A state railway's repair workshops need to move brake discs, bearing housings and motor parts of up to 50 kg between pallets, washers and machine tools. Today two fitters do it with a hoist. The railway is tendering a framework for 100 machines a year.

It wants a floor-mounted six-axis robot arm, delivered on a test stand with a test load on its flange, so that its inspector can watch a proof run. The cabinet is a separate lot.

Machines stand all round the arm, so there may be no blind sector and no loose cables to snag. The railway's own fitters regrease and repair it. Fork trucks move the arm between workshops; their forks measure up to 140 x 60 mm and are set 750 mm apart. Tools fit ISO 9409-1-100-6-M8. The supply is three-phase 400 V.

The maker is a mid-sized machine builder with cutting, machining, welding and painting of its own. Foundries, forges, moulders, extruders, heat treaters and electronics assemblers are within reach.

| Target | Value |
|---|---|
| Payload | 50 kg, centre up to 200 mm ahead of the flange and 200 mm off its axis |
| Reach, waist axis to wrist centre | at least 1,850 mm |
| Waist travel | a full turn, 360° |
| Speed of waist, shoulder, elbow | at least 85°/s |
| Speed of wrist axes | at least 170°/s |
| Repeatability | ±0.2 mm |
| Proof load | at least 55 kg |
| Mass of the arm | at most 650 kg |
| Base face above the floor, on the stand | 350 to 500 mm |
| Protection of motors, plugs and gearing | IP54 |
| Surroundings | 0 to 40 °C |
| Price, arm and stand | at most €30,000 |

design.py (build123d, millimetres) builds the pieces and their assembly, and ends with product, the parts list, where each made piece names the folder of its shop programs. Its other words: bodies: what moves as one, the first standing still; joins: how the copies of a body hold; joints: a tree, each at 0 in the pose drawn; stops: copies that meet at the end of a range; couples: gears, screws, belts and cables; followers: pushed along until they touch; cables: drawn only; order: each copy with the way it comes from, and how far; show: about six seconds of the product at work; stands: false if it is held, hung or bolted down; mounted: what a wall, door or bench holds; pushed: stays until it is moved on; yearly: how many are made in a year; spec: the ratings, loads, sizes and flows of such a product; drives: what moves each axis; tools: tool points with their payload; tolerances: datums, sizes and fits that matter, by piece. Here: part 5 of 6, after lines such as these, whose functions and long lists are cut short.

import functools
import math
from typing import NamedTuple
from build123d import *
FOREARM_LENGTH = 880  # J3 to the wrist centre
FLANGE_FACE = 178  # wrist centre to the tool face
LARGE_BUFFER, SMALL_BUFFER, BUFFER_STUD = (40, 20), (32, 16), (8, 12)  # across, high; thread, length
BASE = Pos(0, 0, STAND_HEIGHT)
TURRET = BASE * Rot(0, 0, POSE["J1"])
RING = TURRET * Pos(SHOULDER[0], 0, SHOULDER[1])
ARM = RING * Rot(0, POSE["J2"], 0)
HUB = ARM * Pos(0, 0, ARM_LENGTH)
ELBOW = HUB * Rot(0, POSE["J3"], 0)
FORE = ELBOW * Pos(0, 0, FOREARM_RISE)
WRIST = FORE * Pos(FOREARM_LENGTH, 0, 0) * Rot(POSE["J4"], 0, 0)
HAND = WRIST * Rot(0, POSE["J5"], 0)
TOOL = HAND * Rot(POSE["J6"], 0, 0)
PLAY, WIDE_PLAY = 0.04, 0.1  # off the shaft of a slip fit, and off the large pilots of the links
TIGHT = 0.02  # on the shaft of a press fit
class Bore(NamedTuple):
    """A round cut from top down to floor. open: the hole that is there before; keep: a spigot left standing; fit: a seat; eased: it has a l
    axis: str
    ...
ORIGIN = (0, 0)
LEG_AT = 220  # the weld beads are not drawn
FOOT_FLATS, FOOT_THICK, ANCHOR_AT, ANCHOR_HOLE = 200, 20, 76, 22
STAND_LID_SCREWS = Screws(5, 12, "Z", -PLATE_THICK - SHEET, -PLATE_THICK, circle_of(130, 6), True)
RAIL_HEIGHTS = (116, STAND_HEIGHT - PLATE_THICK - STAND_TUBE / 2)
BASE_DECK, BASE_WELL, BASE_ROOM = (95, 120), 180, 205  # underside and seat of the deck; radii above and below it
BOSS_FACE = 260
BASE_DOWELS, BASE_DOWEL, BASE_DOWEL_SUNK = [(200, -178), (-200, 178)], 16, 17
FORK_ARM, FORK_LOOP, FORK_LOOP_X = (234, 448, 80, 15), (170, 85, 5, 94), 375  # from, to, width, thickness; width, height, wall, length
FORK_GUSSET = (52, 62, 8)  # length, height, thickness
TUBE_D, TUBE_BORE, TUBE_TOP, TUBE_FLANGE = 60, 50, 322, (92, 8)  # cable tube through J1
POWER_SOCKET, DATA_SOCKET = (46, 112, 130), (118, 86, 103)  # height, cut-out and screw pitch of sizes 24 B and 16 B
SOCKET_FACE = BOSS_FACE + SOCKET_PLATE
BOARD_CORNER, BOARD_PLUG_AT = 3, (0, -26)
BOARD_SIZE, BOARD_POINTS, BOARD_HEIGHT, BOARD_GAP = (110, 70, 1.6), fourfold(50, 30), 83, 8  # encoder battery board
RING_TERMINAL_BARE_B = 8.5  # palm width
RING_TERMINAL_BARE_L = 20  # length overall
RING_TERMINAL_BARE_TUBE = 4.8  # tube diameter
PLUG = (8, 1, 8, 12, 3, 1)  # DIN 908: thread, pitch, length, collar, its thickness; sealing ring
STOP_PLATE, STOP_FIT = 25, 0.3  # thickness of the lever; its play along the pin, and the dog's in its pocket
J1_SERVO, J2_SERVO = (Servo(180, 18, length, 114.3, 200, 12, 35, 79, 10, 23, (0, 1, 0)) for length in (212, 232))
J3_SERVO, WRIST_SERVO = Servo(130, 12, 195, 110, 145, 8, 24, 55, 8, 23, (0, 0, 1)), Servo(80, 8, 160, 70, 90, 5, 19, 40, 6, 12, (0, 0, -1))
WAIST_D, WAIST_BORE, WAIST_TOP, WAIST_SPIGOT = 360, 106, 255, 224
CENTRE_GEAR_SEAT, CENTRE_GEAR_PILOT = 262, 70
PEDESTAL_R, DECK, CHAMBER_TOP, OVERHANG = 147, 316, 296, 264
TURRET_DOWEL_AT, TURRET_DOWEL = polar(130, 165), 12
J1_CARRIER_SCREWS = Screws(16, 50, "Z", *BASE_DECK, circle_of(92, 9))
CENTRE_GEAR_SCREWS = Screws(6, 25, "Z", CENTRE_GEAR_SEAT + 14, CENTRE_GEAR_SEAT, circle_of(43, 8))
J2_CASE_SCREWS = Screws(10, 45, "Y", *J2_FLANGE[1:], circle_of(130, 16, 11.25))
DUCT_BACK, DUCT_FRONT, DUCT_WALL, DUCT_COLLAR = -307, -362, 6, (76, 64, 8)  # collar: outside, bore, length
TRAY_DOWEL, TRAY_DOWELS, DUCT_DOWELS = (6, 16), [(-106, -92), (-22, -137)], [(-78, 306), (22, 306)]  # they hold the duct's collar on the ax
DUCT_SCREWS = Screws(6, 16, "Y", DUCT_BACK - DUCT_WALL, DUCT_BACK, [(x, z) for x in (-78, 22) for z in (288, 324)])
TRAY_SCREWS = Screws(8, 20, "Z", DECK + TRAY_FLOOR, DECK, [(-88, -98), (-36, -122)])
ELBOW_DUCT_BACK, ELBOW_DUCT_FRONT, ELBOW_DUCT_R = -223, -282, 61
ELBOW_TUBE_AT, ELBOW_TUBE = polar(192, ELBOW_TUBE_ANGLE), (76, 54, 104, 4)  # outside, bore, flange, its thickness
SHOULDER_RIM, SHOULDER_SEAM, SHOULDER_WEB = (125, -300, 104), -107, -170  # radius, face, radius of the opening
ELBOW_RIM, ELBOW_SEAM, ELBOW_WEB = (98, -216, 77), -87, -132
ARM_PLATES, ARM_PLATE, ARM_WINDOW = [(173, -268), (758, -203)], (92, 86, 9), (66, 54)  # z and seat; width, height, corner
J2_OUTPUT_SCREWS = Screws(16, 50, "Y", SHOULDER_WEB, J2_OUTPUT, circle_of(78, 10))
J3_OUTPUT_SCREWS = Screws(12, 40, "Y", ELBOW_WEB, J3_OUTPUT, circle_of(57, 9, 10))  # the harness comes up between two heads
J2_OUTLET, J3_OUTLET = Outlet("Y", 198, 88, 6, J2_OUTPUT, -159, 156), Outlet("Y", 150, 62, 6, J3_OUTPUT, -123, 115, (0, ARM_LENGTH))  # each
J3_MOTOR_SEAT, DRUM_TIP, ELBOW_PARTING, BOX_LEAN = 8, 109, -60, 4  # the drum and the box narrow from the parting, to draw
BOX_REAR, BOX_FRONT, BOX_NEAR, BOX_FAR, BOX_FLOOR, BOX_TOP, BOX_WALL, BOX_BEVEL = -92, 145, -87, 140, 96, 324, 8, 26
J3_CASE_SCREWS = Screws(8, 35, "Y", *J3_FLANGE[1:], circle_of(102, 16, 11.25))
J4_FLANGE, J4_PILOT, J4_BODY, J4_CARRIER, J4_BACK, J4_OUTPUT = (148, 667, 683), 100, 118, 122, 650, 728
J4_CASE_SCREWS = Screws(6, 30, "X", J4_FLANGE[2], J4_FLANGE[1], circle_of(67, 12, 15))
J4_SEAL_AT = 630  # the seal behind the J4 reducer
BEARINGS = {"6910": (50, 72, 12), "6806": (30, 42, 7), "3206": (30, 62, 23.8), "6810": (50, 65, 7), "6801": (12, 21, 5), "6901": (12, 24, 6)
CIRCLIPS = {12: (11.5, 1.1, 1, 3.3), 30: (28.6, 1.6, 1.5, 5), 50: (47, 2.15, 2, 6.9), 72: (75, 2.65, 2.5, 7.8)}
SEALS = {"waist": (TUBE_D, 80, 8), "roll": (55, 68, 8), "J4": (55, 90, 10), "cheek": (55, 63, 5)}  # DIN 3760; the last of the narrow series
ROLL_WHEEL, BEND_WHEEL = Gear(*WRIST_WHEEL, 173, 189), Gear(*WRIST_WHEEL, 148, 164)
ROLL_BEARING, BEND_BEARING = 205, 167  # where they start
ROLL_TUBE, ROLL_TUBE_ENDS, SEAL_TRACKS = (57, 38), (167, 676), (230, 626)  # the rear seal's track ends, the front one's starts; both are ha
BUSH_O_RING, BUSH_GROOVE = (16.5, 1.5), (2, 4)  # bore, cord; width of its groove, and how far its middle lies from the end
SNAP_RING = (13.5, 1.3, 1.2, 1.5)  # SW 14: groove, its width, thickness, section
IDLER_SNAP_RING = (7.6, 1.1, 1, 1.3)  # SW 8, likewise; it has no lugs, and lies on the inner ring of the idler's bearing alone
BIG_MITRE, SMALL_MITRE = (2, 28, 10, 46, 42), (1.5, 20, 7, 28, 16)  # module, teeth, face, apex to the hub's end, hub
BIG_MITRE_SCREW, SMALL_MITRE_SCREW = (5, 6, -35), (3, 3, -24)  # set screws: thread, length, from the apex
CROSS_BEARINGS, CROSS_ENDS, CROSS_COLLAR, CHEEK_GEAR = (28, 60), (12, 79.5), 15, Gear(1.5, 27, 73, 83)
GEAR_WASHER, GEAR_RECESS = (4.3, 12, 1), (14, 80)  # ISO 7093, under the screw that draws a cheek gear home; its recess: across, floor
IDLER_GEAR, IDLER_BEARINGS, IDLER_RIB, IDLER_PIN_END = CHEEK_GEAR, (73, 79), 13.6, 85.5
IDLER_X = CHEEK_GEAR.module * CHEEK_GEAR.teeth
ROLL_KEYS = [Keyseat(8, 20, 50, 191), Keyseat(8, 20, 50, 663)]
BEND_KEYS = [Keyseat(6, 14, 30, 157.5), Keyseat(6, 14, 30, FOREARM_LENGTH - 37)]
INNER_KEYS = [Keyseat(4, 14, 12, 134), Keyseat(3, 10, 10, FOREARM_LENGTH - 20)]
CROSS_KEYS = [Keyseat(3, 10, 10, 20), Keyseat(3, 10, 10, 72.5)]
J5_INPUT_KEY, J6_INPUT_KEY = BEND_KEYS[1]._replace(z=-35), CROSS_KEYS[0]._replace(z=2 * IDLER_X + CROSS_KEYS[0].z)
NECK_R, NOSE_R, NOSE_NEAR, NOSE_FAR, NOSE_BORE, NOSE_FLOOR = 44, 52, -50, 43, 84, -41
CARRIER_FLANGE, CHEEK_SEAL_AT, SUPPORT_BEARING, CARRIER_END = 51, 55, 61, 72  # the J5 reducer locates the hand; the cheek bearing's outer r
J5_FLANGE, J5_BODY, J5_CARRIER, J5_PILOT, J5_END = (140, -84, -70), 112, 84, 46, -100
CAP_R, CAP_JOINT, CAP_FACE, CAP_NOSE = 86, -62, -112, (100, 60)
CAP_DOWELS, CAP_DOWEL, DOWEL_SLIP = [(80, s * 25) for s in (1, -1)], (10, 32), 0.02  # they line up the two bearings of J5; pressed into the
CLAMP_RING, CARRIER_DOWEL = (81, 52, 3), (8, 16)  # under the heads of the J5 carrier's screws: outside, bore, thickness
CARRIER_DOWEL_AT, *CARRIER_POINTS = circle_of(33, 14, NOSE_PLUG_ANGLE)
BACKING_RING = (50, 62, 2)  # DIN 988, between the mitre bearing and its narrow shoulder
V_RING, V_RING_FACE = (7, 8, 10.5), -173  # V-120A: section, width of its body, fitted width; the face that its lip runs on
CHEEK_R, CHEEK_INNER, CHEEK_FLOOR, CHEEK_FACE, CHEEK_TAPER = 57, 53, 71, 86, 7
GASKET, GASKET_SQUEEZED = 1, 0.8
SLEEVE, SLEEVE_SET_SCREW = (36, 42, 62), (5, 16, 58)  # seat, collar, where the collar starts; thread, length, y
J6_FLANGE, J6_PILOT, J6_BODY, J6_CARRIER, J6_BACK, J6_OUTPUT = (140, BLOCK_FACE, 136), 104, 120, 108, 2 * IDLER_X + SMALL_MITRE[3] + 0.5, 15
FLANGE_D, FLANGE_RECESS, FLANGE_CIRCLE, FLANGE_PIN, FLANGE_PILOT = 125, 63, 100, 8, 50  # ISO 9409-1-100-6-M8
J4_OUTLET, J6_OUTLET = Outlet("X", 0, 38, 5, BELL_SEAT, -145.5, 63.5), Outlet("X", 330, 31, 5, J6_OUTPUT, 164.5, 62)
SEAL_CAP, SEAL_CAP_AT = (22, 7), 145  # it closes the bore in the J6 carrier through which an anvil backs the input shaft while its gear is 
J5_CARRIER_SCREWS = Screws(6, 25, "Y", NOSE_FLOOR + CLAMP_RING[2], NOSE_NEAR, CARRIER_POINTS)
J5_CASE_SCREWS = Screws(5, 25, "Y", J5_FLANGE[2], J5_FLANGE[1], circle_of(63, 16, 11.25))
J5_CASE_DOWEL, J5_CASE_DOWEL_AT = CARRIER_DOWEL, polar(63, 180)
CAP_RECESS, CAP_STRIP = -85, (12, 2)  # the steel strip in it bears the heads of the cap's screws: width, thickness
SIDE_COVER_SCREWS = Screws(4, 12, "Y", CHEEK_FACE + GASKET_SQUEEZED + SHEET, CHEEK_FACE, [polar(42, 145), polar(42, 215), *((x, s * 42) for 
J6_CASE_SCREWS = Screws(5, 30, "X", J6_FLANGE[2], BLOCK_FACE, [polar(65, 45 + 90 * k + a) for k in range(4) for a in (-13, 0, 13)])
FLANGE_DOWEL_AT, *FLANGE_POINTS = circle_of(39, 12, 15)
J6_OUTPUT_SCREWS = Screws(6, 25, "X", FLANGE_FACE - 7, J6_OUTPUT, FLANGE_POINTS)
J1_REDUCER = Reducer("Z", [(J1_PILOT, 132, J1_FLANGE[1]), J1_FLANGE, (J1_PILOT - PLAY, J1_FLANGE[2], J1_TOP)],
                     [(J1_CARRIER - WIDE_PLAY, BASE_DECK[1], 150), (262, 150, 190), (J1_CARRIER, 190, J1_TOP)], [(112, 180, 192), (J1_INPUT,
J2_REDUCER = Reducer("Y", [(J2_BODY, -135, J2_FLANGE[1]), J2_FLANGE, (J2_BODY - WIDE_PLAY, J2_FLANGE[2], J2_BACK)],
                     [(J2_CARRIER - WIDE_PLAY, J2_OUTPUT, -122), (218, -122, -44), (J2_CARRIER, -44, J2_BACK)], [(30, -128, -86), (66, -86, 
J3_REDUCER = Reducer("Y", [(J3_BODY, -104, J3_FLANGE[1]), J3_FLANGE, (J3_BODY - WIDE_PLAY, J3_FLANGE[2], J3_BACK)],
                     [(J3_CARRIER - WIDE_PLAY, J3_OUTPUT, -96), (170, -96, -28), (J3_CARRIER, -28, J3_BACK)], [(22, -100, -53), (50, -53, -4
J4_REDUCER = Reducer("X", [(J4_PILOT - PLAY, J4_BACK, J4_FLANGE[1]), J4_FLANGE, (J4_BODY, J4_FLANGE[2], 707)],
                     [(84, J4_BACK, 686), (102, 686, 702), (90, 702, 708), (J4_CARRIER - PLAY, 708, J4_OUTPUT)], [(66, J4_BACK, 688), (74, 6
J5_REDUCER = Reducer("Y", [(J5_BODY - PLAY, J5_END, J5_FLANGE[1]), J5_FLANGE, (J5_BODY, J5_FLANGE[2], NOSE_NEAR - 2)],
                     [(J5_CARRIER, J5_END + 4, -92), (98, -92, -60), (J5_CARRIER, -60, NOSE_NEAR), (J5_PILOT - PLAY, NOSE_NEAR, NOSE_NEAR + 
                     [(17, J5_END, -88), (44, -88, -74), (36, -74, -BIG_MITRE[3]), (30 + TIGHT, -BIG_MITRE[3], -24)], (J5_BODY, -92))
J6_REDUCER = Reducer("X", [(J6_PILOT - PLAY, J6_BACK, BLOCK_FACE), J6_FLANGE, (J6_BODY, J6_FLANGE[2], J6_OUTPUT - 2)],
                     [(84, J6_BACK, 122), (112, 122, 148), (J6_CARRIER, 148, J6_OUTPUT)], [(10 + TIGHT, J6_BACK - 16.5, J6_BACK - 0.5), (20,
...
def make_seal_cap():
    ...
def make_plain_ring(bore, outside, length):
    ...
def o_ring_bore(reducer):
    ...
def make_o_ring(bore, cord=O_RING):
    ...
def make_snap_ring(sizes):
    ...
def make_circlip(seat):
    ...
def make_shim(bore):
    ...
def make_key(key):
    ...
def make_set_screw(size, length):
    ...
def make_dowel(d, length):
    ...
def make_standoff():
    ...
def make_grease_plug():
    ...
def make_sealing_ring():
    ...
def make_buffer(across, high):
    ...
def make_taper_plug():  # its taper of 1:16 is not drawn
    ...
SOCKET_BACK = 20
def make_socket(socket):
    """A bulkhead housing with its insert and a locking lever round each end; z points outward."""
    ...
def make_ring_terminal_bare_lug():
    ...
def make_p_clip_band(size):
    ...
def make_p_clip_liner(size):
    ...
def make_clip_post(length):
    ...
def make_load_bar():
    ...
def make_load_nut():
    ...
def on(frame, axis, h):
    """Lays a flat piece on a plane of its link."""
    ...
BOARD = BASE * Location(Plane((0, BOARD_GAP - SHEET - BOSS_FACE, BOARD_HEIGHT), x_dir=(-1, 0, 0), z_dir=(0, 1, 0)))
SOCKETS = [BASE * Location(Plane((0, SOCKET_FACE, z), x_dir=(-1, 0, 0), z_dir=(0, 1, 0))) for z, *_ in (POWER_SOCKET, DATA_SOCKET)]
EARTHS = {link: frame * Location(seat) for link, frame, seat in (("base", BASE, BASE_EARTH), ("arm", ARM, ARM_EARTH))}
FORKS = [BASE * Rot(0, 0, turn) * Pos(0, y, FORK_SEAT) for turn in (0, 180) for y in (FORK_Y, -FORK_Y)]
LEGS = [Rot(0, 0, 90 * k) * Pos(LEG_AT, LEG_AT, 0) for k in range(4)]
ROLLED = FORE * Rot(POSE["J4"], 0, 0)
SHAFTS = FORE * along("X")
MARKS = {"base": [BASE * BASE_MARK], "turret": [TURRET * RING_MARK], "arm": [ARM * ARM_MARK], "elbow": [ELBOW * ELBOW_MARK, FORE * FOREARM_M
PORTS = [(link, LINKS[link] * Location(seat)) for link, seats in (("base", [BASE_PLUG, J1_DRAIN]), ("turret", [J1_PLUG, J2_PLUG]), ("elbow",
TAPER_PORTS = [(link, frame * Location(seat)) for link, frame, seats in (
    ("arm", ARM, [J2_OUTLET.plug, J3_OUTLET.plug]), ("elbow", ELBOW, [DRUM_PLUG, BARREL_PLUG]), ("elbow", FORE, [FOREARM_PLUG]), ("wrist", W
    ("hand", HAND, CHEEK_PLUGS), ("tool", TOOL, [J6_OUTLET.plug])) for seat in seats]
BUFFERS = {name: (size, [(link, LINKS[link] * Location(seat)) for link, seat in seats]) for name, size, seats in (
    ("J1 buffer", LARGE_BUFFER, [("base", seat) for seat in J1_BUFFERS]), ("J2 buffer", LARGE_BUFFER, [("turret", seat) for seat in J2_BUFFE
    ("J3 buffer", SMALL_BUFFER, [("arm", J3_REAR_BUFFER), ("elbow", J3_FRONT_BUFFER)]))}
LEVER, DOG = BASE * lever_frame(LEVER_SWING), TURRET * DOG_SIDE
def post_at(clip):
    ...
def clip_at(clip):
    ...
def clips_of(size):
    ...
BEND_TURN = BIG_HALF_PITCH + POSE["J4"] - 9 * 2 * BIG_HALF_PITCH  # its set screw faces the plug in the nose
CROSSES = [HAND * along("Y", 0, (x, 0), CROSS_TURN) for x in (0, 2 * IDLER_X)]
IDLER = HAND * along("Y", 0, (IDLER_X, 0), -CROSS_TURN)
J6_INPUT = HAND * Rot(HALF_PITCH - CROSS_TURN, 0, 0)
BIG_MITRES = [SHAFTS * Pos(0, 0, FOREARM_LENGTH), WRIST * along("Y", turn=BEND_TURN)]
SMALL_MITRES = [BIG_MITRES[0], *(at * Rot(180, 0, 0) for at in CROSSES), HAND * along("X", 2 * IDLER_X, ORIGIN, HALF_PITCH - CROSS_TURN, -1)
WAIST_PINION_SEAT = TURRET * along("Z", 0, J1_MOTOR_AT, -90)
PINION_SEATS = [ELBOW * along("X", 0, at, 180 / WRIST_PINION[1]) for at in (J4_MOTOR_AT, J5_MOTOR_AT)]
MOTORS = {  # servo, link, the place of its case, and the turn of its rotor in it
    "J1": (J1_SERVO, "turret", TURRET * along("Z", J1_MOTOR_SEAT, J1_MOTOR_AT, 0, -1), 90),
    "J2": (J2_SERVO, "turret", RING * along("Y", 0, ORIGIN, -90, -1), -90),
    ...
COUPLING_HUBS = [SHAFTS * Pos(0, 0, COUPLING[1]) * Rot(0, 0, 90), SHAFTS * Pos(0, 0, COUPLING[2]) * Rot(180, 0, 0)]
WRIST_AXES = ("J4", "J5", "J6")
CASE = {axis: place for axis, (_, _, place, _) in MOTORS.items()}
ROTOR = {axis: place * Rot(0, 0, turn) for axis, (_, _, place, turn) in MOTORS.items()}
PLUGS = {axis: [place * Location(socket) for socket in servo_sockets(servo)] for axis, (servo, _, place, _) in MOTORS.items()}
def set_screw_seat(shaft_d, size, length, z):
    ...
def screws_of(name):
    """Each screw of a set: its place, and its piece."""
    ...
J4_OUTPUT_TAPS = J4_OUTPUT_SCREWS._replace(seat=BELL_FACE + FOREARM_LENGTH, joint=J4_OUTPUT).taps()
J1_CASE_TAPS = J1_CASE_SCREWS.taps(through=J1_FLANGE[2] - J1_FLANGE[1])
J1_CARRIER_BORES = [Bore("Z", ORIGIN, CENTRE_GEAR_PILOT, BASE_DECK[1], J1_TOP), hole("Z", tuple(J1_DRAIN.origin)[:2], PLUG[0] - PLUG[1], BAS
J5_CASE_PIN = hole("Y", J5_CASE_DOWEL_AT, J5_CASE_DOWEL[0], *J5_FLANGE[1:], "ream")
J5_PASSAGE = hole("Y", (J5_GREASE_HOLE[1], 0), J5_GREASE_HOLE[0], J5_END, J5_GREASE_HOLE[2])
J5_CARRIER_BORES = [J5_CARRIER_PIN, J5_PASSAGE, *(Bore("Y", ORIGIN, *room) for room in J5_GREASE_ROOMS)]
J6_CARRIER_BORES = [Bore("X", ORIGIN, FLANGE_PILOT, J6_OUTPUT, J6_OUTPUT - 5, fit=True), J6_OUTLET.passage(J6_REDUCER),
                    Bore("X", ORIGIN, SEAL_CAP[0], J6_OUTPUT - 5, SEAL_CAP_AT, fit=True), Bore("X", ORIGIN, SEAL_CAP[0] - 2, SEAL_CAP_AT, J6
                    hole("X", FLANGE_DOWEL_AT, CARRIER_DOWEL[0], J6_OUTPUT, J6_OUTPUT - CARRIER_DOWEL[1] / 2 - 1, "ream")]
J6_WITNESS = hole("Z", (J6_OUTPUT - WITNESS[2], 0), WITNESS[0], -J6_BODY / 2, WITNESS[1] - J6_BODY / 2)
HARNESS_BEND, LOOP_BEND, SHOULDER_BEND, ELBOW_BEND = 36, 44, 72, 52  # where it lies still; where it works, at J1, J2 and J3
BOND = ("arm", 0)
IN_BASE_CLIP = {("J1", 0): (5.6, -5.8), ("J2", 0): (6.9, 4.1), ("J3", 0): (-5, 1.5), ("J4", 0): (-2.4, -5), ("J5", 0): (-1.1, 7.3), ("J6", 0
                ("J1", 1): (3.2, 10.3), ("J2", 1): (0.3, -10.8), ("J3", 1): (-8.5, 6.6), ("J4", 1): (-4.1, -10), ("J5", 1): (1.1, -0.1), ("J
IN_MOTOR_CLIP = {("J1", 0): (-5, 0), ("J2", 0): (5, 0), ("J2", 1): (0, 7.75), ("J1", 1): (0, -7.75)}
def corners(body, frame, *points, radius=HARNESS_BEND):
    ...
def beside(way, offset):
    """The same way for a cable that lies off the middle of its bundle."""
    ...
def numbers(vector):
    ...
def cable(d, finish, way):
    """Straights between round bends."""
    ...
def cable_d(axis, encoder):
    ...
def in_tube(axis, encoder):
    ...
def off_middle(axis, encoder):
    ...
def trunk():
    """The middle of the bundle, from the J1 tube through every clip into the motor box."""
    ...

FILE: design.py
def from_socket(axis, encoder, bend):
    """A cable's way in the base, from its socket through the clip to its place in the J1 tube."""
    (x, y, _), (u, v, _) = ((BASE.inverse() * TURRET * Pos(*at, 0)).position for at in (IN_BASE_CLIP[axis, encoder], in_tube(axis, encoder)))
    height, cut, _ = DATA_SOCKET if encoder else POWER_SOCKET
    pin, row, low, inside = (cut - 12) * x / BASE_CLIP.size, height + y, BASE_CLIP.middle.Z + y, SOCKET_FACE - SOCKET_BACK
    fan = [(pin, inside - 18, row), (pin, inside - 18, 68 + y), (pin, 170, 68 + y), (pin, 130, low + 4), (x, 90, low)] if encoder else [(pin, inside - 20, row), (x, 165, low)]
    return (corners("base", BASE, (pin, inside, row), *fan, radius=bend) + corners("base", BASE, (x, y, low), radius=52 - y)
            + corners("base", BASE, (x, y, BASE_DECK[1]), (u, v, TUBE_TOP - 40), radius=10 * LOOP_BEND))


def motor_cable(axis, encoder):
    """From its socket in the base, through the middle of each joint, to its plug on the motor."""
    servo, link, *_ = MOTORS[axis]
    d, at = cable_d(axis, encoder), in_tube(axis, encoder)
    plug, bend = PLUGS[axis][encoder] * Pos(0, 0, PLUG_LENGTH[servo.socket]), 3.2 * d
    ahead = lambda by: corners(link, plug, (0, 0, by), radius=bend)
    if link == "turret":
        x, y, z = (TURRET.inverse() * plug).position
        side, top = (middle + off for middle, off in zip(tuple(MOTOR_CLIP.middle)[1:], IN_MOTOR_CLIP[axis, encoder]))
        down = 184 - 24 * encoder
        tail = [(down, side, top), (down, side, z), (x, side + 12 * encoder, z)] if axis == "J1" else [(165, side, top), (215, y, z)]
        upper = corners(link, TURRET, (*at, top), (70, side, top), *tail, radius=bend)
    else:
        upper = beside(trunk(), off_middle(axis, encoder))[1:]
        _, y, z = (ELBOW.inverse() * Pos(upper.pop().at)).position
        px, py, pz = (ELBOW.inverse() * plug).position
        back = {"J3": -116 + 12 * encoder, "J4": -20 - 22 * encoder, "J5": -64 - 12 * encoder, "J6": -48 - 10 * encoder}[axis]
        rise = py - 47 + 16 * encoder
        tail = {"J3": [(back, y, z), (back, rise, 143), (px - 45 * (not encoder), rise, 143), (px, rise, pz)], "J4": [(back, y, z), (back, py, pz)], "J5": [(back, y, z), (back, y, pz + 4), (back, py, pz)],
                "J6": [(back + 28, y, z), (back, y, pz), (back, py, pz)]}[axis]
        upper += corners(link, ELBOW, *tail, radius=3.05 * d)
    return cable(d, "green rubber" if encoder else "orange rubber", from_socket(axis, encoder, bend) + upper + ahead(0))


def harness():
    inside, barrel = SOCKET_FACE - SOCKET_BACK, RING_TERMINAL_BARE_L - RING_TERMINAL_BARE_B / 2
    from_terminal = lambda link, run: corners(link, EARTHS[link], *((x, 0, RING_TERMINAL_BARE_TUBE / 2) for x in (barrel, run)), radius=12)
    *bundled, last = beside(trunk(), off_middle(*BOND))[1:11]
    (x, y, _), past_clip, back = (ARM.inverse() * Pos(last.at)).position, LOWER_CLIP.middle.Z + 24, ARM_EARTH.origin.X
    bond = [*from_socket(*BOND, 20), *bundled,
            *corners("arm", ARM, (x, y, past_clip), (back, y - 8, past_clip), (back, y - 8, 42), radius=12), *from_terminal("arm", 42)[::-1]]
    earth = from_terminal("base", 40) + corners("base", BASE, (56, 190, POWER_SOCKET[0]), (50, 215, POWER_SOCKET[0]), (50, inside, POWER_SOCKET[0]), radius=15)
    battery = corners("base", BOARD, (*BOARD_PLUG_AT, 9), (*BOARD_PLUG_AT, 70), radius=15) + corners("base", BASE, (-60, -90, 50), (-60, 150, 74), (-37, inside - 18, 74), (-37, inside - 18, DATA_SOCKET[0]), (-37, inside, DATA_SOCKET[0]), radius=13)
    return [motor_cable(axis, encoder) for axis in MOTORS for encoder in (0, 1)] + [cable(4, "yellow rubber", earth), cable(4, "yellow rubber", bond), cable(4, "red rubber", battery)]


if __name__ == "__main__":
    leg, rail, foot, fork_arm, fork_loop, fork_gusset = make_stand_leg(), make_stand_rail(), make_stand_foot(), make_fork_arm(), make_fork_loop(), make_fork_gusset()
    elbow_half, arm_plate, mark = make_elbow_disc_half(), make_arm_plate(), make_zero_mark()
    cross_shaft, cheek_gear, load_plate, load_disc, load_nut = make_cross_shaft(), make_cheek_gear(), make_load_plate(), make_load_disc(), make_load_nut()
    big_mitre, small_mitre = (make_mitre_gear(mitre, key.d, key.width, screw) for mitre, key, screw in ((BIG_MITRE, BEND_KEYS[1], BIG_MITRE_SCREW), (SMALL_MITRE, CROSS_KEYS[0], SMALL_MITRE_SCREW)))
    big_shim, small_shim, gear_washer, tiny_set_screw = make_shim(BEND_KEYS[1].d), make_shim(CROSS_KEYS[0].d), make_plain_ring(*GEAR_WASHER), make_set_screw(*SMALL_MITRE_SCREW[:2])
    stator, brake, encoder, rotor = (make(WRIST_SERVO) for make in (make_servo_stator, make_servo_brake, make_servo_encoder, make_servo_rotor))
    large_plug, small_plug = make_motor_plug(J1_SERVO.socket), make_motor_plug(WRIST_SERVO.socket)
    inner, outer = ({name: make_bearing_ring(name, side) for name in BEARINGS} for side in (False, True))
    standoff, grease_plug, taper_plug, sealing_ring, terminal = make_standoff(), make_grease_plug(), make_taper_plug(), make_sealing_ring(), make_ring_terminal_bare_lug()
    large_buffer, small_buffer, cap_dowel = make_buffer(*LARGE_BUFFER), make_buffer(*SMALL_BUFFER), make_dowel(*CAP_DOWEL)
    roll_key, bend_key, small_key, base_dowel, small_set_screw = make_key(ROLL_KEYS[0]), make_key(BEND_KEYS[0]), make_key(CROSS_KEYS[0]), make_dowel(BASE_DOWEL, 50), make_set_screw(*WRIST_SET_SCREW[:2])
    tray_dowel, bush_o_ring, snap_ring = make_dowel(*TRAY_DOWEL), make_o_ring(*BUSH_O_RING), make_snap_ring(SNAP_RING)
    loop_height, stack_start = FORK_ARM[3] + FORK_LOOP[1] / 2, LOAD_GAP / 2 + LOAD_PLATE_THICK
    assembly = Compound(children=[
        *[at * foot for at in LEGS],  # Stand foot
        *[at * Pos(0, 0, FOOT_THICK) * leg for at in LEGS],  # Stand leg
        *[Rot(0, 0, 90 * k) * Pos(LEG_AT, 0, z) * Rot(90, 0, 0) * rail for z in RAIL_HEIGHTS for k in range(4)],  # Stand rail
        BASE * make_stand_plate(),  # Stand plate-1
        on(BASE, "Z", STAND_LID_SCREWS.seat) * make_stand_lid(),  # Stand lid-1
        BASE * make_base(),  # Base-1
        *[BASE * Pos(*at, -BASE_DOWEL_SUNK) * base_dowel for at in BASE_DOWELS],  # Base dowel
        on(BASE, "Y", -BOSS_FACE) * make_base_cover(),  # Base cover-1
        *[BOARD * Pos(*at, -BOARD_GAP) * standoff for at in BOARD_POINTS],  # Board standoff
        BOARD * make_battery_board(),  # Battery board-1
        on(BASE, "Y", SOCKET_FACE) * make_socket_plate(),  # Socket plate-1
        SOCKETS[0] * make_socket(POWER_SOCKET),  # Power socket-1
        SOCKETS[1] * make_socket(DATA_SOCKET),  # Data socket-1
        *[at * terminal for at in EARTHS.values()],  # Earth terminal
        *[at * fork_arm for at in FORKS],  # Fork arm
        *[at * Pos(FORK_LOOP_X, 0, loop_height) * Rot(90, 0, 0) * fork_loop for at in FORKS],  # Fork loop
        *[at * Pos(FORK_LOOP_X - FORK_LOOP[0] / 2, FORK_GUSSET[2] / 2, FORK_ARM[3]) * Rot(90, 0, 0) * fork_gusset for at in FORKS],  # Fork gusset
        BASE * make_cable_tube(),  # Cable tube-1
        *[at * sealing_ring for _, at in PORTS],  # Plug sealing ring
        *[at * Pos(0, 0, PLUG[5]) * grease_plug for _, at in PORTS],  # Grease plug
        *[at * taper_plug for _, at in TAPER_PORTS],  # Taper plug
        *[at * large_buffer for _, at in BUFFERS["J1 buffer"][1]],  # J1 buffer
        LEVER * Pos(0, 0, STOP_FIT) * make_stop_lever(),  # Stop lever-1
        LEVER * make_stop_pin(),  # Stop pin-1
        DOG * make_stop_dog(),  # Stop dog-1
        post_at(BASE_CLIP) * make_clip_post(BASE_CLIP.post),  # Base clip post-1
        post_at(DECK_CLIP) * make_clip_post(DECK_CLIP.post),  # Deck clip post-1
        post_at(MOTOR_CLIP) * make_clip_post(MOTOR_CLIP.post),  # Motor clip post-1
        post_at(LOWER_CLIP) * make_clip_post(LOWER_CLIP.post),  # Lower clip post-1
        post_at(UPPER_CLIP) * make_clip_post(UPPER_CLIP.post),  # Upper clip post-1
        clip_at(BASE_CLIP) * make_p_clip_band(BASE_CLIP.size),  # Base clip band-1
        clip_at(BASE_CLIP) * make_p_clip_liner(BASE_CLIP.size),  # Base clip liner-1
        clip_at(UPPER_CLIP) * make_p_clip_band(UPPER_CLIP.size),  # Guide clip band-1
        clip_at(UPPER_CLIP) * make_p_clip_liner(UPPER_CLIP.size),  # Guide clip liner-1
        *[clip_at(clip) * make_p_clip_band(clip.size) for clip in clips_of(DECK_CLIP.size)],  # Cable clip band
        *[clip_at(clip) * make_p_clip_liner(clip.size) for clip in clips_of(DECK_CLIP.size)],  # Cable clip liner

        TURRET * make_reducer_case(J1_REDUCER, J1_CASE_TAPS),  # J1 reducer case-1
        BASE * make_reducer_carrier(J1_REDUCER, [*J1_CARRIER_SCREWS.taps(), *J1_CARRIER_BORES]),  # J1 reducer carrier-1
        TURRET * make_reducer_input(J1_REDUCER, [*CENTRE_GEAR_SCREWS.taps(), Bore("Z", ORIGIN, CENTRE_GEAR_PILOT, CENTRE_GEAR_SEAT, BASE_DECK[1], fit=True)]),  # J1 reducer input-1
        TURRET * along("Z", J1_REDUCER.ring[1]) * make_o_ring(o_ring_bore(J1_REDUCER)),  # J1 O-ring-1
        TURRET * make_waist_plate(),  # Waist plate-1
        on(TURRET, "Z", WAIST_TOP) * make_bolt_cover(),  # Bolt cover-1
        TURRET * make_centre_gear(),  # Centre gear-1
        TURRET * Pos(*TURRET_DOWEL_AT, WAIST_TOP - 18) * make_dowel(TURRET_DOWEL, 36),  # Turret dowel-1
        TURRET * make_turret(),  # Turret-1
        TURRET * along("Z", DECK - 0.5, way=-1) * make_shaft_seal("waist"),  # Waist seal-1
        CASE["J1"] * make_servo_stator(J1_SERVO),  # J1 motor stator-1
        CASE["J1"] * make_servo_brake(J1_SERVO),  # J1 motor brake-1
        CASE["J1"] * make_servo_encoder(J1_SERVO),  # J1 motor encoder-1
        ROTOR["J1"] * make_servo_rotor(J1_SERVO),  # J1 motor rotor-1
        WAIST_PINION_SEAT * make_waist_pinion(),  # Waist pinion-1
        WAIST_PINION_SEAT * set_screw_seat(J1_SERVO.shaft, *WAIST_SET_SCREW) * make_set_screw(*WAIST_SET_SCREW[:2]),  # Waist set screw-1

        RING * make_reducer_case(J2_REDUCER, J2_CASE_SCREWS.clear()),  # J2 reducer case-1
        ARM * make_reducer_carrier(J2_REDUCER, [*J2_OUTPUT_SCREWS.taps(), J2_OUTLET.passage(J2_REDUCER)]),  # J2 reducer carrier-1
        RING * make_reducer_input(J2_REDUCER, socket=(J2_SERVO.shaft, J2_SERVO.key, -J2_SERVO.reach - 1, 0)),  # J2 reducer input-1
        RING * along("Y", J2_REDUCER.ring[1]) * make_o_ring(o_ring_bore(J2_REDUCER)),  # J2 O-ring-1
        CASE["J2"] * make_servo_stator(J2_SERVO),  # J2 motor stator-1
        CASE["J2"] * make_servo_brake(J2_SERVO),  # J2 motor brake-1
        CASE["J2"] * make_servo_encoder(J2_SERVO),  # J2 motor encoder-1
        ROTOR["J2"] * make_servo_rotor(J2_SERVO),  # J2 motor rotor-1
        *[at * large_buffer for _, at in BUFFERS["J2 buffer"][1]],  # J2 buffer
        TURRET * make_turret_cover(),  # Turret cover-1
        TURRET * make_motor_cover(),  # Motor cover-1
        TURRET * make_cable_tray(),  # Cable tray-1
        *[TURRET * along("Z", TRAY_SCREWS.seat, at, way=-1) * tray_dowel for at in TRAY_DOWELS],  # Tray dowel
        *[TURRET * along("Y", DUCT_SCREWS.seat, at) * tray_dowel for at in DUCT_DOWELS],  # Duct dowel
        TURRET * make_tray_cover(),  # Tray cover-1
        RING * make_shoulder_duct(),  # Shoulder duct-1
        on(RING, "Y", DUCT_FRONT) * make_shoulder_lid(),  # Shoulder lid-1

        ARM * make_upper_arm(),  # Upper arm-1
        on(ARM, "Y", SHOULDER_RIM[1]) * make_shoulder_disc_top(),  # Shoulder disc top-1
        on(ARM, "Y", SHOULDER_RIM[1]) * Rot(0, 0, 180) * make_shoulder_disc_half(),  # Shoulder disc half-1
        *[on(HUB, "Y", ELBOW_RIM[1]) * Rot(0, 0, turn) * elbow_half for turn in (0, 180)],  # Elbow disc half
        *[on(ARM, "Y", y) * Pos(0, z, 0) * arm_plate for z, y in ARM_PLATES],  # Arm plate
        *[at * small_buffer for _, at in BUFFERS["J3 buffer"][1]],  # J3 buffer
        *[at * mark for places in MARKS.values() for at in places],  # Zero mark

        ELBOW * make_elbow_housing(),  # Elbow housing-1
        ELBOW * make_reducer_case(J3_REDUCER, J3_CASE_SCREWS.clear()),  # J3 reducer case-1
        HUB * make_reducer_carrier(J3_REDUCER, [*J3_OUTPUT_SCREWS.taps(), J3_OUTLET.passage(J3_REDUCER)]),  # J3 reducer carrier-1
        ELBOW * make_reducer_input(J3_REDUCER, socket=(J3_SERVO.shaft, J3_SERVO.key, J3_MOTOR_SEAT - J3_SERVO.reach - 1, 0)),  # J3 reducer input-1
        ELBOW * along("Y", J3_REDUCER.ring[1]) * make_o_ring(o_ring_bore(J3_REDUCER)),  # J3 O-ring-1
        CASE["J3"] * make_servo_stator(J3_SERVO),  # J3 motor stator-1
        CASE["J3"] * make_servo_brake(J3_SERVO),  # J3 motor brake-1
        CASE["J3"] * make_servo_encoder(J3_SERVO),  # J3 motor encoder-1
        ROTOR["J3"] * make_servo_rotor(J3_SERVO),  # J3 motor rotor-1
        *[CASE[axis] * stator for axis in WRIST_AXES],  # Wrist motor stator
        *[CASE[axis] * brake for axis in WRIST_AXES],  # Wrist motor brake
        *[CASE[axis] * encoder for axis in WRIST_AXES],  # Wrist motor encoder
        *[ROTOR[axis] * rotor for axis in WRIST_AXES],  # Wrist motor rotor
        *[PLUGS[axis][0] * large_plug for axis in ("J1", "J2", "J3")],  # Power plug
        *[PLUGS[axis][1] * large_plug for axis in ("J1", "J2", "J3")],  # Encoder plug
        *[PLUGS[axis][0] * small_plug for axis in WRIST_AXES],  # Wrist power plug
        *[PLUGS[axis][1] * small_plug for axis in WRIST_AXES],  # Wrist encoder plug
        CASE["J6"] * make_motor_spacer(),  # Motor spacer-1
        COUPLING_HUBS[0] * make_coupling_hub(WRIST_SERVO.shaft, WRIST_SERVO.key),  # Coupling motor hub-1
        COUPLING_HUBS[0] * make_coupling_disc(),  # Coupling disc-1
        COUPLING_HUBS[1] * make_coupling_hub(INNER_KEYS[0].d, INNER_KEYS[0].width),  # Coupling shaft hub-1
        PINION_SEATS[0] * make_roll_pinion(),  # Roll pinion-1
        PINION_SEATS[1] * make_bend_pinion(),  # Bend pinion-1
        *[at * set_screw_seat(WRIST_SERVO.shaft, *WRIST_SET_SCREW) * small_set_screw for at in PINION_SEATS],  # Wrist set screw

        ELBOW * make_drum_cap(),  # Drum cap-1
        ELBOW * make_rear_cover(),  # Rear cover-1
        ELBOW * along("Y", BOX_NEAR, ELBOW_TUBE_AT, way=-1) * make_elbow_tube(),  # Elbow tube-1
        ELBOW * make_elbow_duct(),  # Elbow duct-1
        on(ELBOW, "Y", ELBOW_DUCT_FRONT) * make_elbow_lid(),  # Elbow lid-1

        FORE * make_forearm(),  # Forearm-1
        FORE * along("X", ROLL_SHOULDER + 1 + SEALS["roll"][2], way=-1) * make_shaft_seal("roll"),  # Roll tube seal-1
        FORE * along("X", J4_SEAL_AT) * make_shaft_seal("J4"),  # J4 seal-1
        SHAFTS * make_roll_tube(),  # Roll tube-1
        *[SHAFTS * key_on(key) * roll_key for key in ROLL_KEYS],  # Roll tube key
        SHAFTS * Pos(0, 0, ROLL_BEARING) * inner["6910"],  # Roll bearing inner ring-1
        SHAFTS * Pos(0, 0, ROLL_BEARING) * outer["6910"],  # Roll bearing outer ring-1
        SHAFTS * Pos(0, 0, ROLL_BEARING - CIRCLIPS[72][2]) * make_circlip(72),  # Roll bearing circlip-1
        SHAFTS * make_roll_wheel(),  # Roll wheel-1
        SHAFTS * Pos(0, 0, ROLL_WHEEL.start - CIRCLIPS[50][2]) * make_circlip(50),  # Roll wheel circlip-1
        SHAFTS * make_bend_tube(),  # Bend tube-1
        *[SHAFTS * key_on(key) * bend_key for key in BEND_KEYS],  # Bend tube key
        SHAFTS * Pos(0, 0, BEND_BEARING) * inner["6806"],  # Bend bearing inner ring-1
        SHAFTS * Pos(0, 0, BEND_BEARING) * outer["6806"],  # Bend bearing outer ring-1
        SHAFTS * make_bend_wheel(),  # Bend wheel-1
        SHAFTS * Pos(0, 0, BEND_WHEEL.start - CIRCLIPS[30][2]) * make_circlip(30),  # Bend wheel circlip-1
        SHAFTS * make_inner_shaft(),  # Inner shaft-1
        SHAFTS * Pos(0, 0, INNER_CIRCLIP) * make_circlip(INNER_KEYS[0].d),  # Inner shaft circlip-1
        SHAFTS * key_on(INNER_KEYS[0]) * make_key(INNER_KEYS[0]),  # Coupling key-1
        *[SHAFTS * Pos(0, 0, x) * inner["6801"] for x in INNER_BEARINGS],  # Inner shaft bearing inner ring
        *[SHAFTS * Pos(0, 0, x) * outer["6801"] for x in INNER_BEARINGS],  # Inner shaft bearing outer ring
        SHAFTS * make_inner_shaft_bush(),  # Inner shaft bush-1
        *[SHAFTS * Pos(0, 0, x) * bush_o_ring for x in BUSH_RINGS],  # Bush O-ring
        *[SHAFTS * Pos(0, 0, x) * snap_ring for x in SNAP_RINGS],  # Bush snap ring
        FORE * make_reducer_case(J4_REDUCER, J4_CASE_SCREWS.clear()),  # J4 reducer case-1
        ROLLED * make_reducer_carrier(J4_REDUCER, [*J4_OUTPUT_TAPS, J4_OUTLET.passage(J4_REDUCER), Bore("X", ORIGIN, ROLL_TUBE[1], J4_OUTPUT, J4_BACK)]),  # J4 reducer carrier-1
        FORE * make_reducer_input(J4_REDUCER, [Bore("X", ORIGIN, ROLL_TUBE[1], J4_OUTPUT, J4_BACK)], (ROLL_KEYS[1].d, ROLL_KEYS[1].width, J4_BACK, ROLL_TUBE_ENDS[1] + 1)),  # J4 reducer input-1
        FORE * along("X", J4_REDUCER.ring[1]) * make_o_ring(o_ring_bore(J4_REDUCER)),  # J4 O-ring-1
        FORE * along("X", FOREARM_LENGTH + V_RING_FACE - V_RING[2]) * make_gap_seal(),  # Gap seal-1

        WRIST * make_wrist_body(),  # Wrist body-1
        SHAFTS * make_bearing_spacer(),  # Bearing spacer-1
        SHAFTS * Pos(0, 0, MITRE_BEARING) * inner["3206"],  # Mitre bearing inner ring-1
        SHAFTS * Pos(0, 0, MITRE_BEARING) * outer["3206"],  # Mitre bearing outer ring-1
        SHAFTS * Pos(0, 0, FOREARM_LENGTH - BIG_MITRE[3]) * make_plain_ring(BACKING_RING[0], BACKING_RING[1] - WIDE_PLAY, BACKING_RING[2]),  # Backing ring-1
        *[at * big_mitre for at in BIG_MITRES],  # J5 mitre gear
        *[at * Pos(0, 0, -BIG_MITRE[3]) * big_shim for at in BIG_MITRES],  # J5 shim
        *[at * set_screw_seat(BEND_KEYS[1].d + TIGHT, *BIG_MITRE_SCREW) * small_set_screw for at in BIG_MITRES],  # J5 set screw
        *[at * small_mitre for at in SMALL_MITRES],  # J6 mitre gear
        *[at * Pos(0, 0, -SMALL_MITRE[3]) * small_shim for at in SMALL_MITRES],  # J6 shim
        *[at * set_screw_seat(CROSS_KEYS[0].d + TIGHT, *SMALL_MITRE_SCREW) * tiny_set_screw for at in SMALL_MITRES],  # J6 set screw
        *[at * small_key for at in (SHAFTS * key_on(INNER_KEYS[1]), *(at * key_on(key) for at in CROSSES for key in CROSS_KEYS))],  # Small key
        HAND * make_reducer_case(J5_REDUCER, [*J5_CASE_SCREWS.clear(), J5_CASE_PIN, J5_PASSAGE]),  # J5 reducer case-1
        HAND * along("Y", J5_FLANGE[1] - J5_CASE_DOWEL[1] / 2, J5_CASE_DOWEL_AT) * make_dowel(*J5_CASE_DOWEL),  # J5 case dowel-1
        WRIST * make_reducer_carrier(J5_REDUCER, [*J5_CARRIER_SCREWS.taps(), *J5_CARRIER_BORES]),  # J5 reducer carrier-1
        WRIST * along("Y", NOSE_NEAR - CARRIER_DOWEL[1] / 2, CARRIER_DOWEL_AT) * make_dowel(*CARRIER_DOWEL),  # J5 carrier dowel-1
        on(WRIST, "Y", J5_CARRIER_SCREWS.seat) * make_clamp_ring(),  # Clamp ring-1
        WRIST * Rot(0, BEND_TURN, 0) * make_reducer_input(J5_REDUCER, key=J5_INPUT_KEY),  # J5 reducer input-1
        BIG_MITRES[1] * key_on(J5_INPUT_KEY) * bend_key,  # J5 input key-1
        HAND * along("Y", J5_REDUCER.ring[1]) * make_o_ring(o_ring_bore(J5_REDUCER)),  # J5 O-ring-1
        HAND * make_wrist_cap(),  # Wrist cap-1
        on(HAND, "Y", CAP_RECESS) * make_cap_strip(),  # Cap strip-1
        *[HAND * along("Y", CAP_JOINT - CAP_DOWEL[1] / 2, at) * cap_dowel for at in CAP_DOWELS],  # Wrist cap dowel
        WRIST * along("Y") * make_bearing_carrier(),  # Bearing carrier-1
        *[at * cross_shaft for at in CROSSES],  # Cross shaft
        *[at * Pos(0, 0, y) * inner["6901"] for at in CROSSES for y in CROSS_BEARINGS],  # Cross bearing inner ring
        *[at * Pos(0, 0, y) * outer["6901"] for at in CROSSES for y in CROSS_BEARINGS],  # Cross bearing outer ring
        *[at * cheek_gear for at in CROSSES],  # Cheek gear
        *[at * Pos(0, 0, GEAR_RECESS[1]) * gear_washer for at in CROSSES],  # Cheek gear washer
        HAND * make_tilt_housing(),  # Tilt housing-1
        HAND * along("Y", CHEEK_SEAL_AT) * make_shaft_seal("cheek"),  # Cheek seal-1
        WRIST * along("Y", SUPPORT_BEARING) * inner["6810"],  # Cheek bearing inner ring-1
        HAND * along("Y", SUPPORT_BEARING) * outer["6810"],  # Cheek bearing outer ring-1
        WRIST * along("Y", CHEEK_CIRCLIP) * make_circlip(BEARINGS["6810"][0]),  # Cheek bearing circlip-1
        CROSSES[1] * make_bearing_sleeve(),  # Bearing sleeve-1
        HAND * along("Y", 0, (2 * IDLER_X, 0), 180) * set_screw_seat(SLEEVE[0] + 2 * TIGHT, *SLEEVE_SET_SCREW) * make_set_screw(*SLEEVE_SET_SCREW[:2]),  # Sleeve set screw-1
        IDLER * make_idler_pin(),  # Idler pin-1
        *[IDLER * Pos(0, 0, y) * inner["618/8"] for y in IDLER_BEARINGS],  # Idler bearing inner ring
        *[IDLER * Pos(0, 0, y) * outer["618/8"] for y in IDLER_BEARINGS],  # Idler bearing outer ring
        IDLER * Pos(0, 0, IDLER_CIRCLIP) * make_snap_ring(IDLER_SNAP_RING),  # Idler circlip-1
        IDLER * make_idler_gear(),  # Idler gear-1
        on(HAND, "Y", CHEEK_FACE + GASKET) * make_side_gasket(),  # Side gasket-1
        on(HAND, "Y", SIDE_COVER_SCREWS.seat) * make_side_cover(),  # Side cover-1
        HAND * make_reducer_case(J6_REDUCER, [*J6_CASE_SCREWS.clear(), J6_WITNESS], J6_FLATS),  # J6 reducer case-1
        TOOL * make_reducer_carrier(J6_REDUCER, [*J6_OUTPUT_SCREWS.taps(), *J6_CARRIER_BORES]),  # J6 reducer carrier-1
        TOOL * along("X", SEAL_CAP_AT) * make_seal_cap(),  # J6 seal cap-1
        TOOL * along("X", J6_OUTPUT - CARRIER_DOWEL[1] / 2, FLANGE_DOWEL_AT) * make_dowel(*CARRIER_DOWEL),  # J6 carrier dowel-1
        J6_INPUT * make_reducer_input(J6_REDUCER, key=J6_INPUT_KEY),  # J6 reducer input-1
        J6_INPUT * along("X") * key_on(J6_INPUT_KEY) * small_key,  # J6 input key-1
        HAND * along("X", J6_REDUCER.ring[1]) * make_o_ring(o_ring_bore(J6_REDUCER)),  # J6 O-ring-1
        TOOL * along("X") * make_tool_flange(),  # Tool flange-1

        TOOL * along("X") * Pos(*FLANGE_PIN_AT, FLANGE_FACE - 10) * make_dowel(FLANGE_PIN, 20),  # Flange pin-1
        TOOL * along("X") * make_load_adapter(),  # Load adapter-1
        *[TOOL * Pos(0, 0, z) * load_plate for z in (LOAD_GAP / 2, -stack_start)],  # Load plate
        TOOL * Pos(*LOAD_AT, 0) * make_load_spacer(),  # Load spacer-1
        TOOL * Pos(*LOAD_AT, 0) * make_load_bar(),  # Load bar-1
        *[TOOL * along("Z", side * (stack_start + k * DISC_THICK), LOAD_AT, way=side) * load_disc for side in (1, -1) for k in range(DISCS_A_SIDE)],  # Load disc
        *[TOOL * along("Z", side * (stack_start + DISCS_A_SIDE * DISC_THICK), LOAD_AT, way=side) * load_nut for side in (1, -1)],  # Load nut

        *[at * screw for at, screw in screws_of("Base screw")],  # Base screw
        *[at * screw for at, screw in screws_of("Fork screw")],  # Fork screw
        *[at * screw for at, screw in screws_of("Base cover screw")],  # Base cover screw
        *[at * screw for at, screw in screws_of("Socket plate screw")],  # Socket plate screw
        *[at * screw for at, screw in screws_of("Socket screw")],  # Socket screw
        *[at * screw for at, screw in screws_of("Cable tube screw")],  # Cable tube screw
        *[at * screw for at, screw in screws_of("J1 carrier screw")],  # J1 carrier screw
        *[at * screw for at, screw in screws_of("Board screw")],  # Board screw
        *[at * screw for at, screw in screws_of("Stand lid screw")],  # Stand lid screw
        *[at * screw for at, screw in screws_of("Base earth screw")],  # Base earth screw
        *[at * screw for at, screw in screws_of("Arm earth screw")],  # Arm earth screw
        *[at * screw for at, screw in screws_of("Base clip screw")],  # Base clip screw
        *[at * screw for at, screw in screws_of("Turret clip screw")],  # Turret clip screw
        *[at * screw for at, screw in screws_of("Arm clip screw")],  # Arm clip screw
        *[at * screw for at, screw in screws_of("Elbow clip screw")],  # Elbow clip screw
        *[at * screw for at, screw in screws_of("J1 case screw")],  # J1 case screw
        *[at * screw for at, screw in screws_of("Bolt cover screw")],  # Bolt cover screw
        *[at * screw for at, screw in screws_of("Turret screw")],  # Turret screw
        *[at * screw for at, screw in screws_of("Stop dog screw")],  # Stop dog screw
        *[at * screw for at, screw in screws_of("Base mark screw")],  # Base mark screw
        *[at * screw for at, screw in screws_of("Turret mark screw")],  # Turret mark screw
        *[at * screw for at, screw in screws_of("Centre gear screw")],  # Centre gear screw
        *[at * screw for at, screw in screws_of("J1 motor screw")],  # J1 motor screw
        *[at * screw for at, screw in screws_of("J2 case screw")],  # J2 case screw
        *[at * screw for at, screw in screws_of("J2 motor screw")],  # J2 motor screw
        *[at * screw for at, screw in screws_of("Turret cover screw")],  # Turret cover screw
        *[at * screw for at, screw in screws_of("Motor cover ear screw")],  # Motor cover ear screw
        *[at * screw for at, screw in screws_of("Motor cover screw")],  # Motor cover screw
        *[at * screw for at, screw in screws_of("Tray screw")],  # Tray screw
        *[at * screw for at, screw in screws_of("Tray cover screw")],  # Tray cover screw
        *[at * screw for at, screw in screws_of("Tray hood screw")],  # Tray hood screw
        *[at * screw for at, screw in screws_of("Tray flange screw")],  # Tray flange screw
        *[at * screw for at, screw in screws_of("Shoulder duct screw")],  # Shoulder duct screw
        *[at * screw for at, screw in screws_of("Shoulder lid screw")],  # Shoulder lid screw
        *[at * screw for at, screw in screws_of("J2 output screw")],  # J2 output screw
        *[at * screw for at, screw in screws_of("Shoulder disc screw")],  # Shoulder disc screw
        *[at * screw for at, screw in screws_of("Blanking screw")],  # Blanking screw
        *[at * screw for at, screw in screws_of("Lower plate screw")],  # Lower plate screw
        *[at * screw for at, screw in screws_of("Upper plate screw")],  # Upper plate screw
        *[at * screw for at, screw in screws_of("J3 output screw")],  # J3 output screw
        *[at * screw for at, screw in screws_of("Elbow disc screw")],  # Elbow disc screw
        *[at * screw for at, screw in screws_of("Arm mark screw")],  # Arm mark screw
        *[at * screw for at, screw in screws_of("Elbow mark screw")],  # Elbow mark screw
        *[at * screw for at, screw in screws_of("Wrist mark screw")],  # Wrist mark screw
        *[at * screw for at, screw in screws_of("J3 case screw")],  # J3 case screw
        *[at * screw for at, screw in screws_of("J3 motor screw")],  # J3 motor screw
        *[at * screw for at, screw in screws_of("Drum cap screw")],  # Drum cap screw
        *[at * screw for at, screw in screws_of("Wrist motor screw")],  # Wrist motor screw
        *[at * screw for at, screw in screws_of("J6 motor screw")],  # J6 motor screw
        *[at * screw for at, screw in screws_of("Rear cover screw")],  # Rear cover screw
        *[at * screw for at, screw in screws_of("Elbow tube screw")],  # Elbow tube screw
        *[at * screw for at, screw in screws_of("Elbow duct screw")],  # Elbow duct screw
        *[at * screw for at, screw in screws_of("Elbow lid screw")],  # Elbow lid screw
        *[at * screw for at, screw in screws_of("Forearm screw")],  # Forearm screw
        *[at * screw for at, screw in screws_of("J4 case screw")],  # J4 case screw
        *[at * screw for at, screw in screws_of("J4 output screw")],  # J4 output screw
        *[at * screw for at, screw in screws_of("J5 carrier screw")],  # J5 carrier screw
        *[at * screw for at, screw in screws_of("Bearing carrier screw")],  # Bearing carrier screw
        *[at * screw for at, screw in screws_of("J5 case screw")],  # J5 case screw
        *[at * screw for at, screw in screws_of("Wrist cap screw")],  # Wrist cap screw
        *[at * screw for at, screw in screws_of("Side cover screw")],  # Side cover screw
        *[at * screw for at, screw in screws_of("J6 case screw")],  # J6 case screw
        *[at * screw for at, screw in screws_of("Coupling screw")],  # Coupling screw
        *[at * screw for at, screw in screws_of("Rear gear screw")],  # Rear gear screw
        *[at * screw for at, screw in screws_of("Front gear screw")],  # Front gear screw
        *[at * screw for at, screw in screws_of("Flange screw")],  # Flange screw
        *[at * screw for at, screw in screws_of("Adapter screw")],  # Adapter screw
    ])


# ================================================================ product
PALE, BLACK, STAND_GREY = "#b4c6cb paint", "#1c1d20 paint", "#5f6c68 paint"
IRON, CAST_ALUMINIUM, ALUMINIUM, SHEET_ALUMINIUM = "ductile iron", "aluminium A356", "aluminium 6061-T6", "aluminium 5052-H32"  # the A356 links are heat-treated to T6; the covers stay as cast
MILD, DUCTILE, TOUGH, GEAR_STEEL = "mild steel S235", "structural steel S355", "alloy steel 42CrMo4", "case-hardening steel 16MnCr5"
BRONZE = "phosphor bronze"
MADE = {
    (MILD, STAND_GREY): ["Stand foot", "Stand leg", "Stand rail", "Stand plate", "Stand lid"],
    (MILD, BLACK): ["Base cover", "Socket plate", "Fork arm", "Fork loop", "Fork gusset", "Bolt cover", "Load adapter", "Load plate", "Load spacer"],
    (IRON, BLACK): ["Base"], (IRON, PALE): ["Turret", "Upper arm"], ("steel C45", "zinc steel"): ["Waist plate"],
    (CAST_ALUMINIUM, PALE): ["Turret cover", "Motor cover", "Elbow housing", "Drum cap", "Forearm", "Wrist body", "Wrist cap", "Tilt housing"],
    (ALUMINIUM, PALE): ["Cable tray", "Tray cover", "Rear cover"], (SHEET_ALUMINIUM, PALE): ["Side cover"],
    (ALUMINIUM, BLACK): ["Shoulder duct", "Elbow duct", "Elbow tube"], (SHEET_ALUMINIUM, BLACK): ["Shoulder lid", "Elbow lid", "Shoulder disc half", "Shoulder disc top", "Elbow disc half", "Arm plate", "Zero mark"],
    (ALUMINIUM, "aluminium"): ["Motor spacer", "Bearing spacer"],
    (GEAR_STEEL, "steel"): ["Centre gear", "Waist pinion", "Roll pinion", "Bend pinion", "Roll wheel", "Bend wheel", "Cheek gear", "Idler gear"],
    (TOUGH, "steel"): ["Roll tube", "Bend tube", "Inner shaft", "Cross shaft", "Idler pin", "Tool flange"],
    ("steel C45", "steel"): ["Cable tube", "Bearing carrier", "Bearing sleeve"],
    ("rubber NBR", "black rubber"): ["Side gasket"], ("FR4", "green"): ["Battery board"],
    ("steel C45", "blackened steel"): ["Stop dog", "Cap strip", "Clamp ring"], (TOUGH, "blackened steel"): ["Stop pin"],
    (DUCTILE, "blackened steel"): ["Stop lever"], (BRONZE, "bronze"): ["Inner shaft bush"]}
MOTOR_NAMES = {  # what it is; grams of stator, brake, encoder and rotor
    "J1 motor": (J1_SERVO, "AC servo motor 400 V 3.5 kW, 17 N m at 2000 rpm, 48 N m peak, 3000 rpm at most, 180 flange, with 24 V spring brake 44 N m", (11000, 3400, 500, 4600)),
    "J2 motor": (J2_SERVO, "AC servo motor 400 V 4.5 kW, 22 N m at 2000 rpm, 64 N m peak, 3000 rpm at most, 180 flange, with 24 V spring brake 44 N m", (13500, 3600, 500, 5900)),
    "J3 motor": (J3_SERVO, "AC servo motor 400 V 2.5 kW, 12 N m at 2000 rpm, 34 N m peak, 3000 rpm at most, 130 flange, with 24 V spring brake 20 N m", (6600, 1700, 300, 2600)),
    "Wrist motor": (WRIST_SERVO, "AC servo motor 400 V 1 kW, 3.3 N m at 3000 rpm, 9.6 N m peak, 5000 rpm at most, 80 flange, with 24 V spring brake 4.5 N m", (2200, 600, 150, 850))}
REDUCER_NAMES = {  # what it is; grams of case, carrier and input; their tapped holes
    "J1": ("hollow cycloidal reducer 39:1, 1960 N m", (22000, 30000, 2800), (J1_CASE_TAPS, J1_CARRIER_SCREWS.taps(), CENTRE_GEAR_SCREWS.taps())),
    "J2": ("cycloidal reducer 171:1, 3130 N m", (12000, 27000, 1200), ([], J2_OUTPUT_SCREWS.taps(), [])),
    "J3": ("cycloidal reducer 145:1, 1225 N m", (5500, 12000, 500), ([], J3_OUTPUT_SCREWS.taps(), [])),
    "J4": ("hollow cycloidal reducer 31:1, 270 N m", (2200, 2900, 700), ([], J4_OUTPUT_TAPS, [])),
    "J5": ("cycloidal reducer 31:1, 270 N m", (1600, 2100, 500), ([], J5_CARRIER_SCREWS.taps(), [])),
    "J6": ("cycloidal reducer 57:1, 170 N m", (1300, 2700, 130), ([], J6_OUTPUT_SCREWS.taps(), []))}
REDUCERS = dict(zip(REDUCER_NAMES, (J1_REDUCER, J2_REDUCER, J3_REDUCER, J4_REDUCER, J5_REDUCER, J6_REDUCER)))
BEARING_NAMES = {"Roll bearing": "ball bearing 6910-2RS, 50 x 72 x 12", "Bend bearing": "ball bearing 6806-2RS, 30 x 42 x 7", "Mitre bearing": "double-row angular contact ball bearing 3206, 30 x 62 x 23.8",
                 "Cheek bearing": "ball bearing 6810-2RS, 50 x 65 x 7", "Inner shaft bearing": "ball bearing 6801-2RS C3, 12 x 21 x 5", "Cross bearing": "ball bearing 6901-2RS C3, 12 x 24 x 6",
                 "Idler bearing": "ball bearing 618/8 C3, 8 x 16 x 4"}
# Class 12.9. At a friction of 0.1 and 70 per cent of their preload, those of the tool flange hold 480 N m and those of the J5 case 780; a dowel backs each.
STRONG_SCREWS = ("Base screw", "J1 case screw", "J1 carrier screw", "J2 case screw", "J2 output screw", "J3 case screw", "J3 output screw", "Turret screw", "Stop dog screw",
                 "J4 case screw", "J5 carrier screw", "J5 case screw", "Wrist cap screw", "J6 case screw", "Flange screw", "Adapter screw", "Coupling screw")
SCREW_FINISH = dict.fromkeys(STRONG_SCREWS, "blackened steel") | {"Wrist cap screw": "zinc flake steel", "Forearm screw": PALE, "J4 output screw": PALE}


def thread(male, d, pitch, start, end):
    return {"male": male, "d": d, "pitch": pitch, "from": numbers(start), "to": numbers(end)}


def tapped_threads(holes):
    return [thread(False, h.d, h.pitch, h.at, h.at + h.way * min(h.thread, h.depth)) for h in holes]


def bought(name, material, finish, grams=None, threads=None):
    return {key: value for key, value in dict(bought=name, material=material, finish=finish, grams=grams, threads=threads).items() if value}
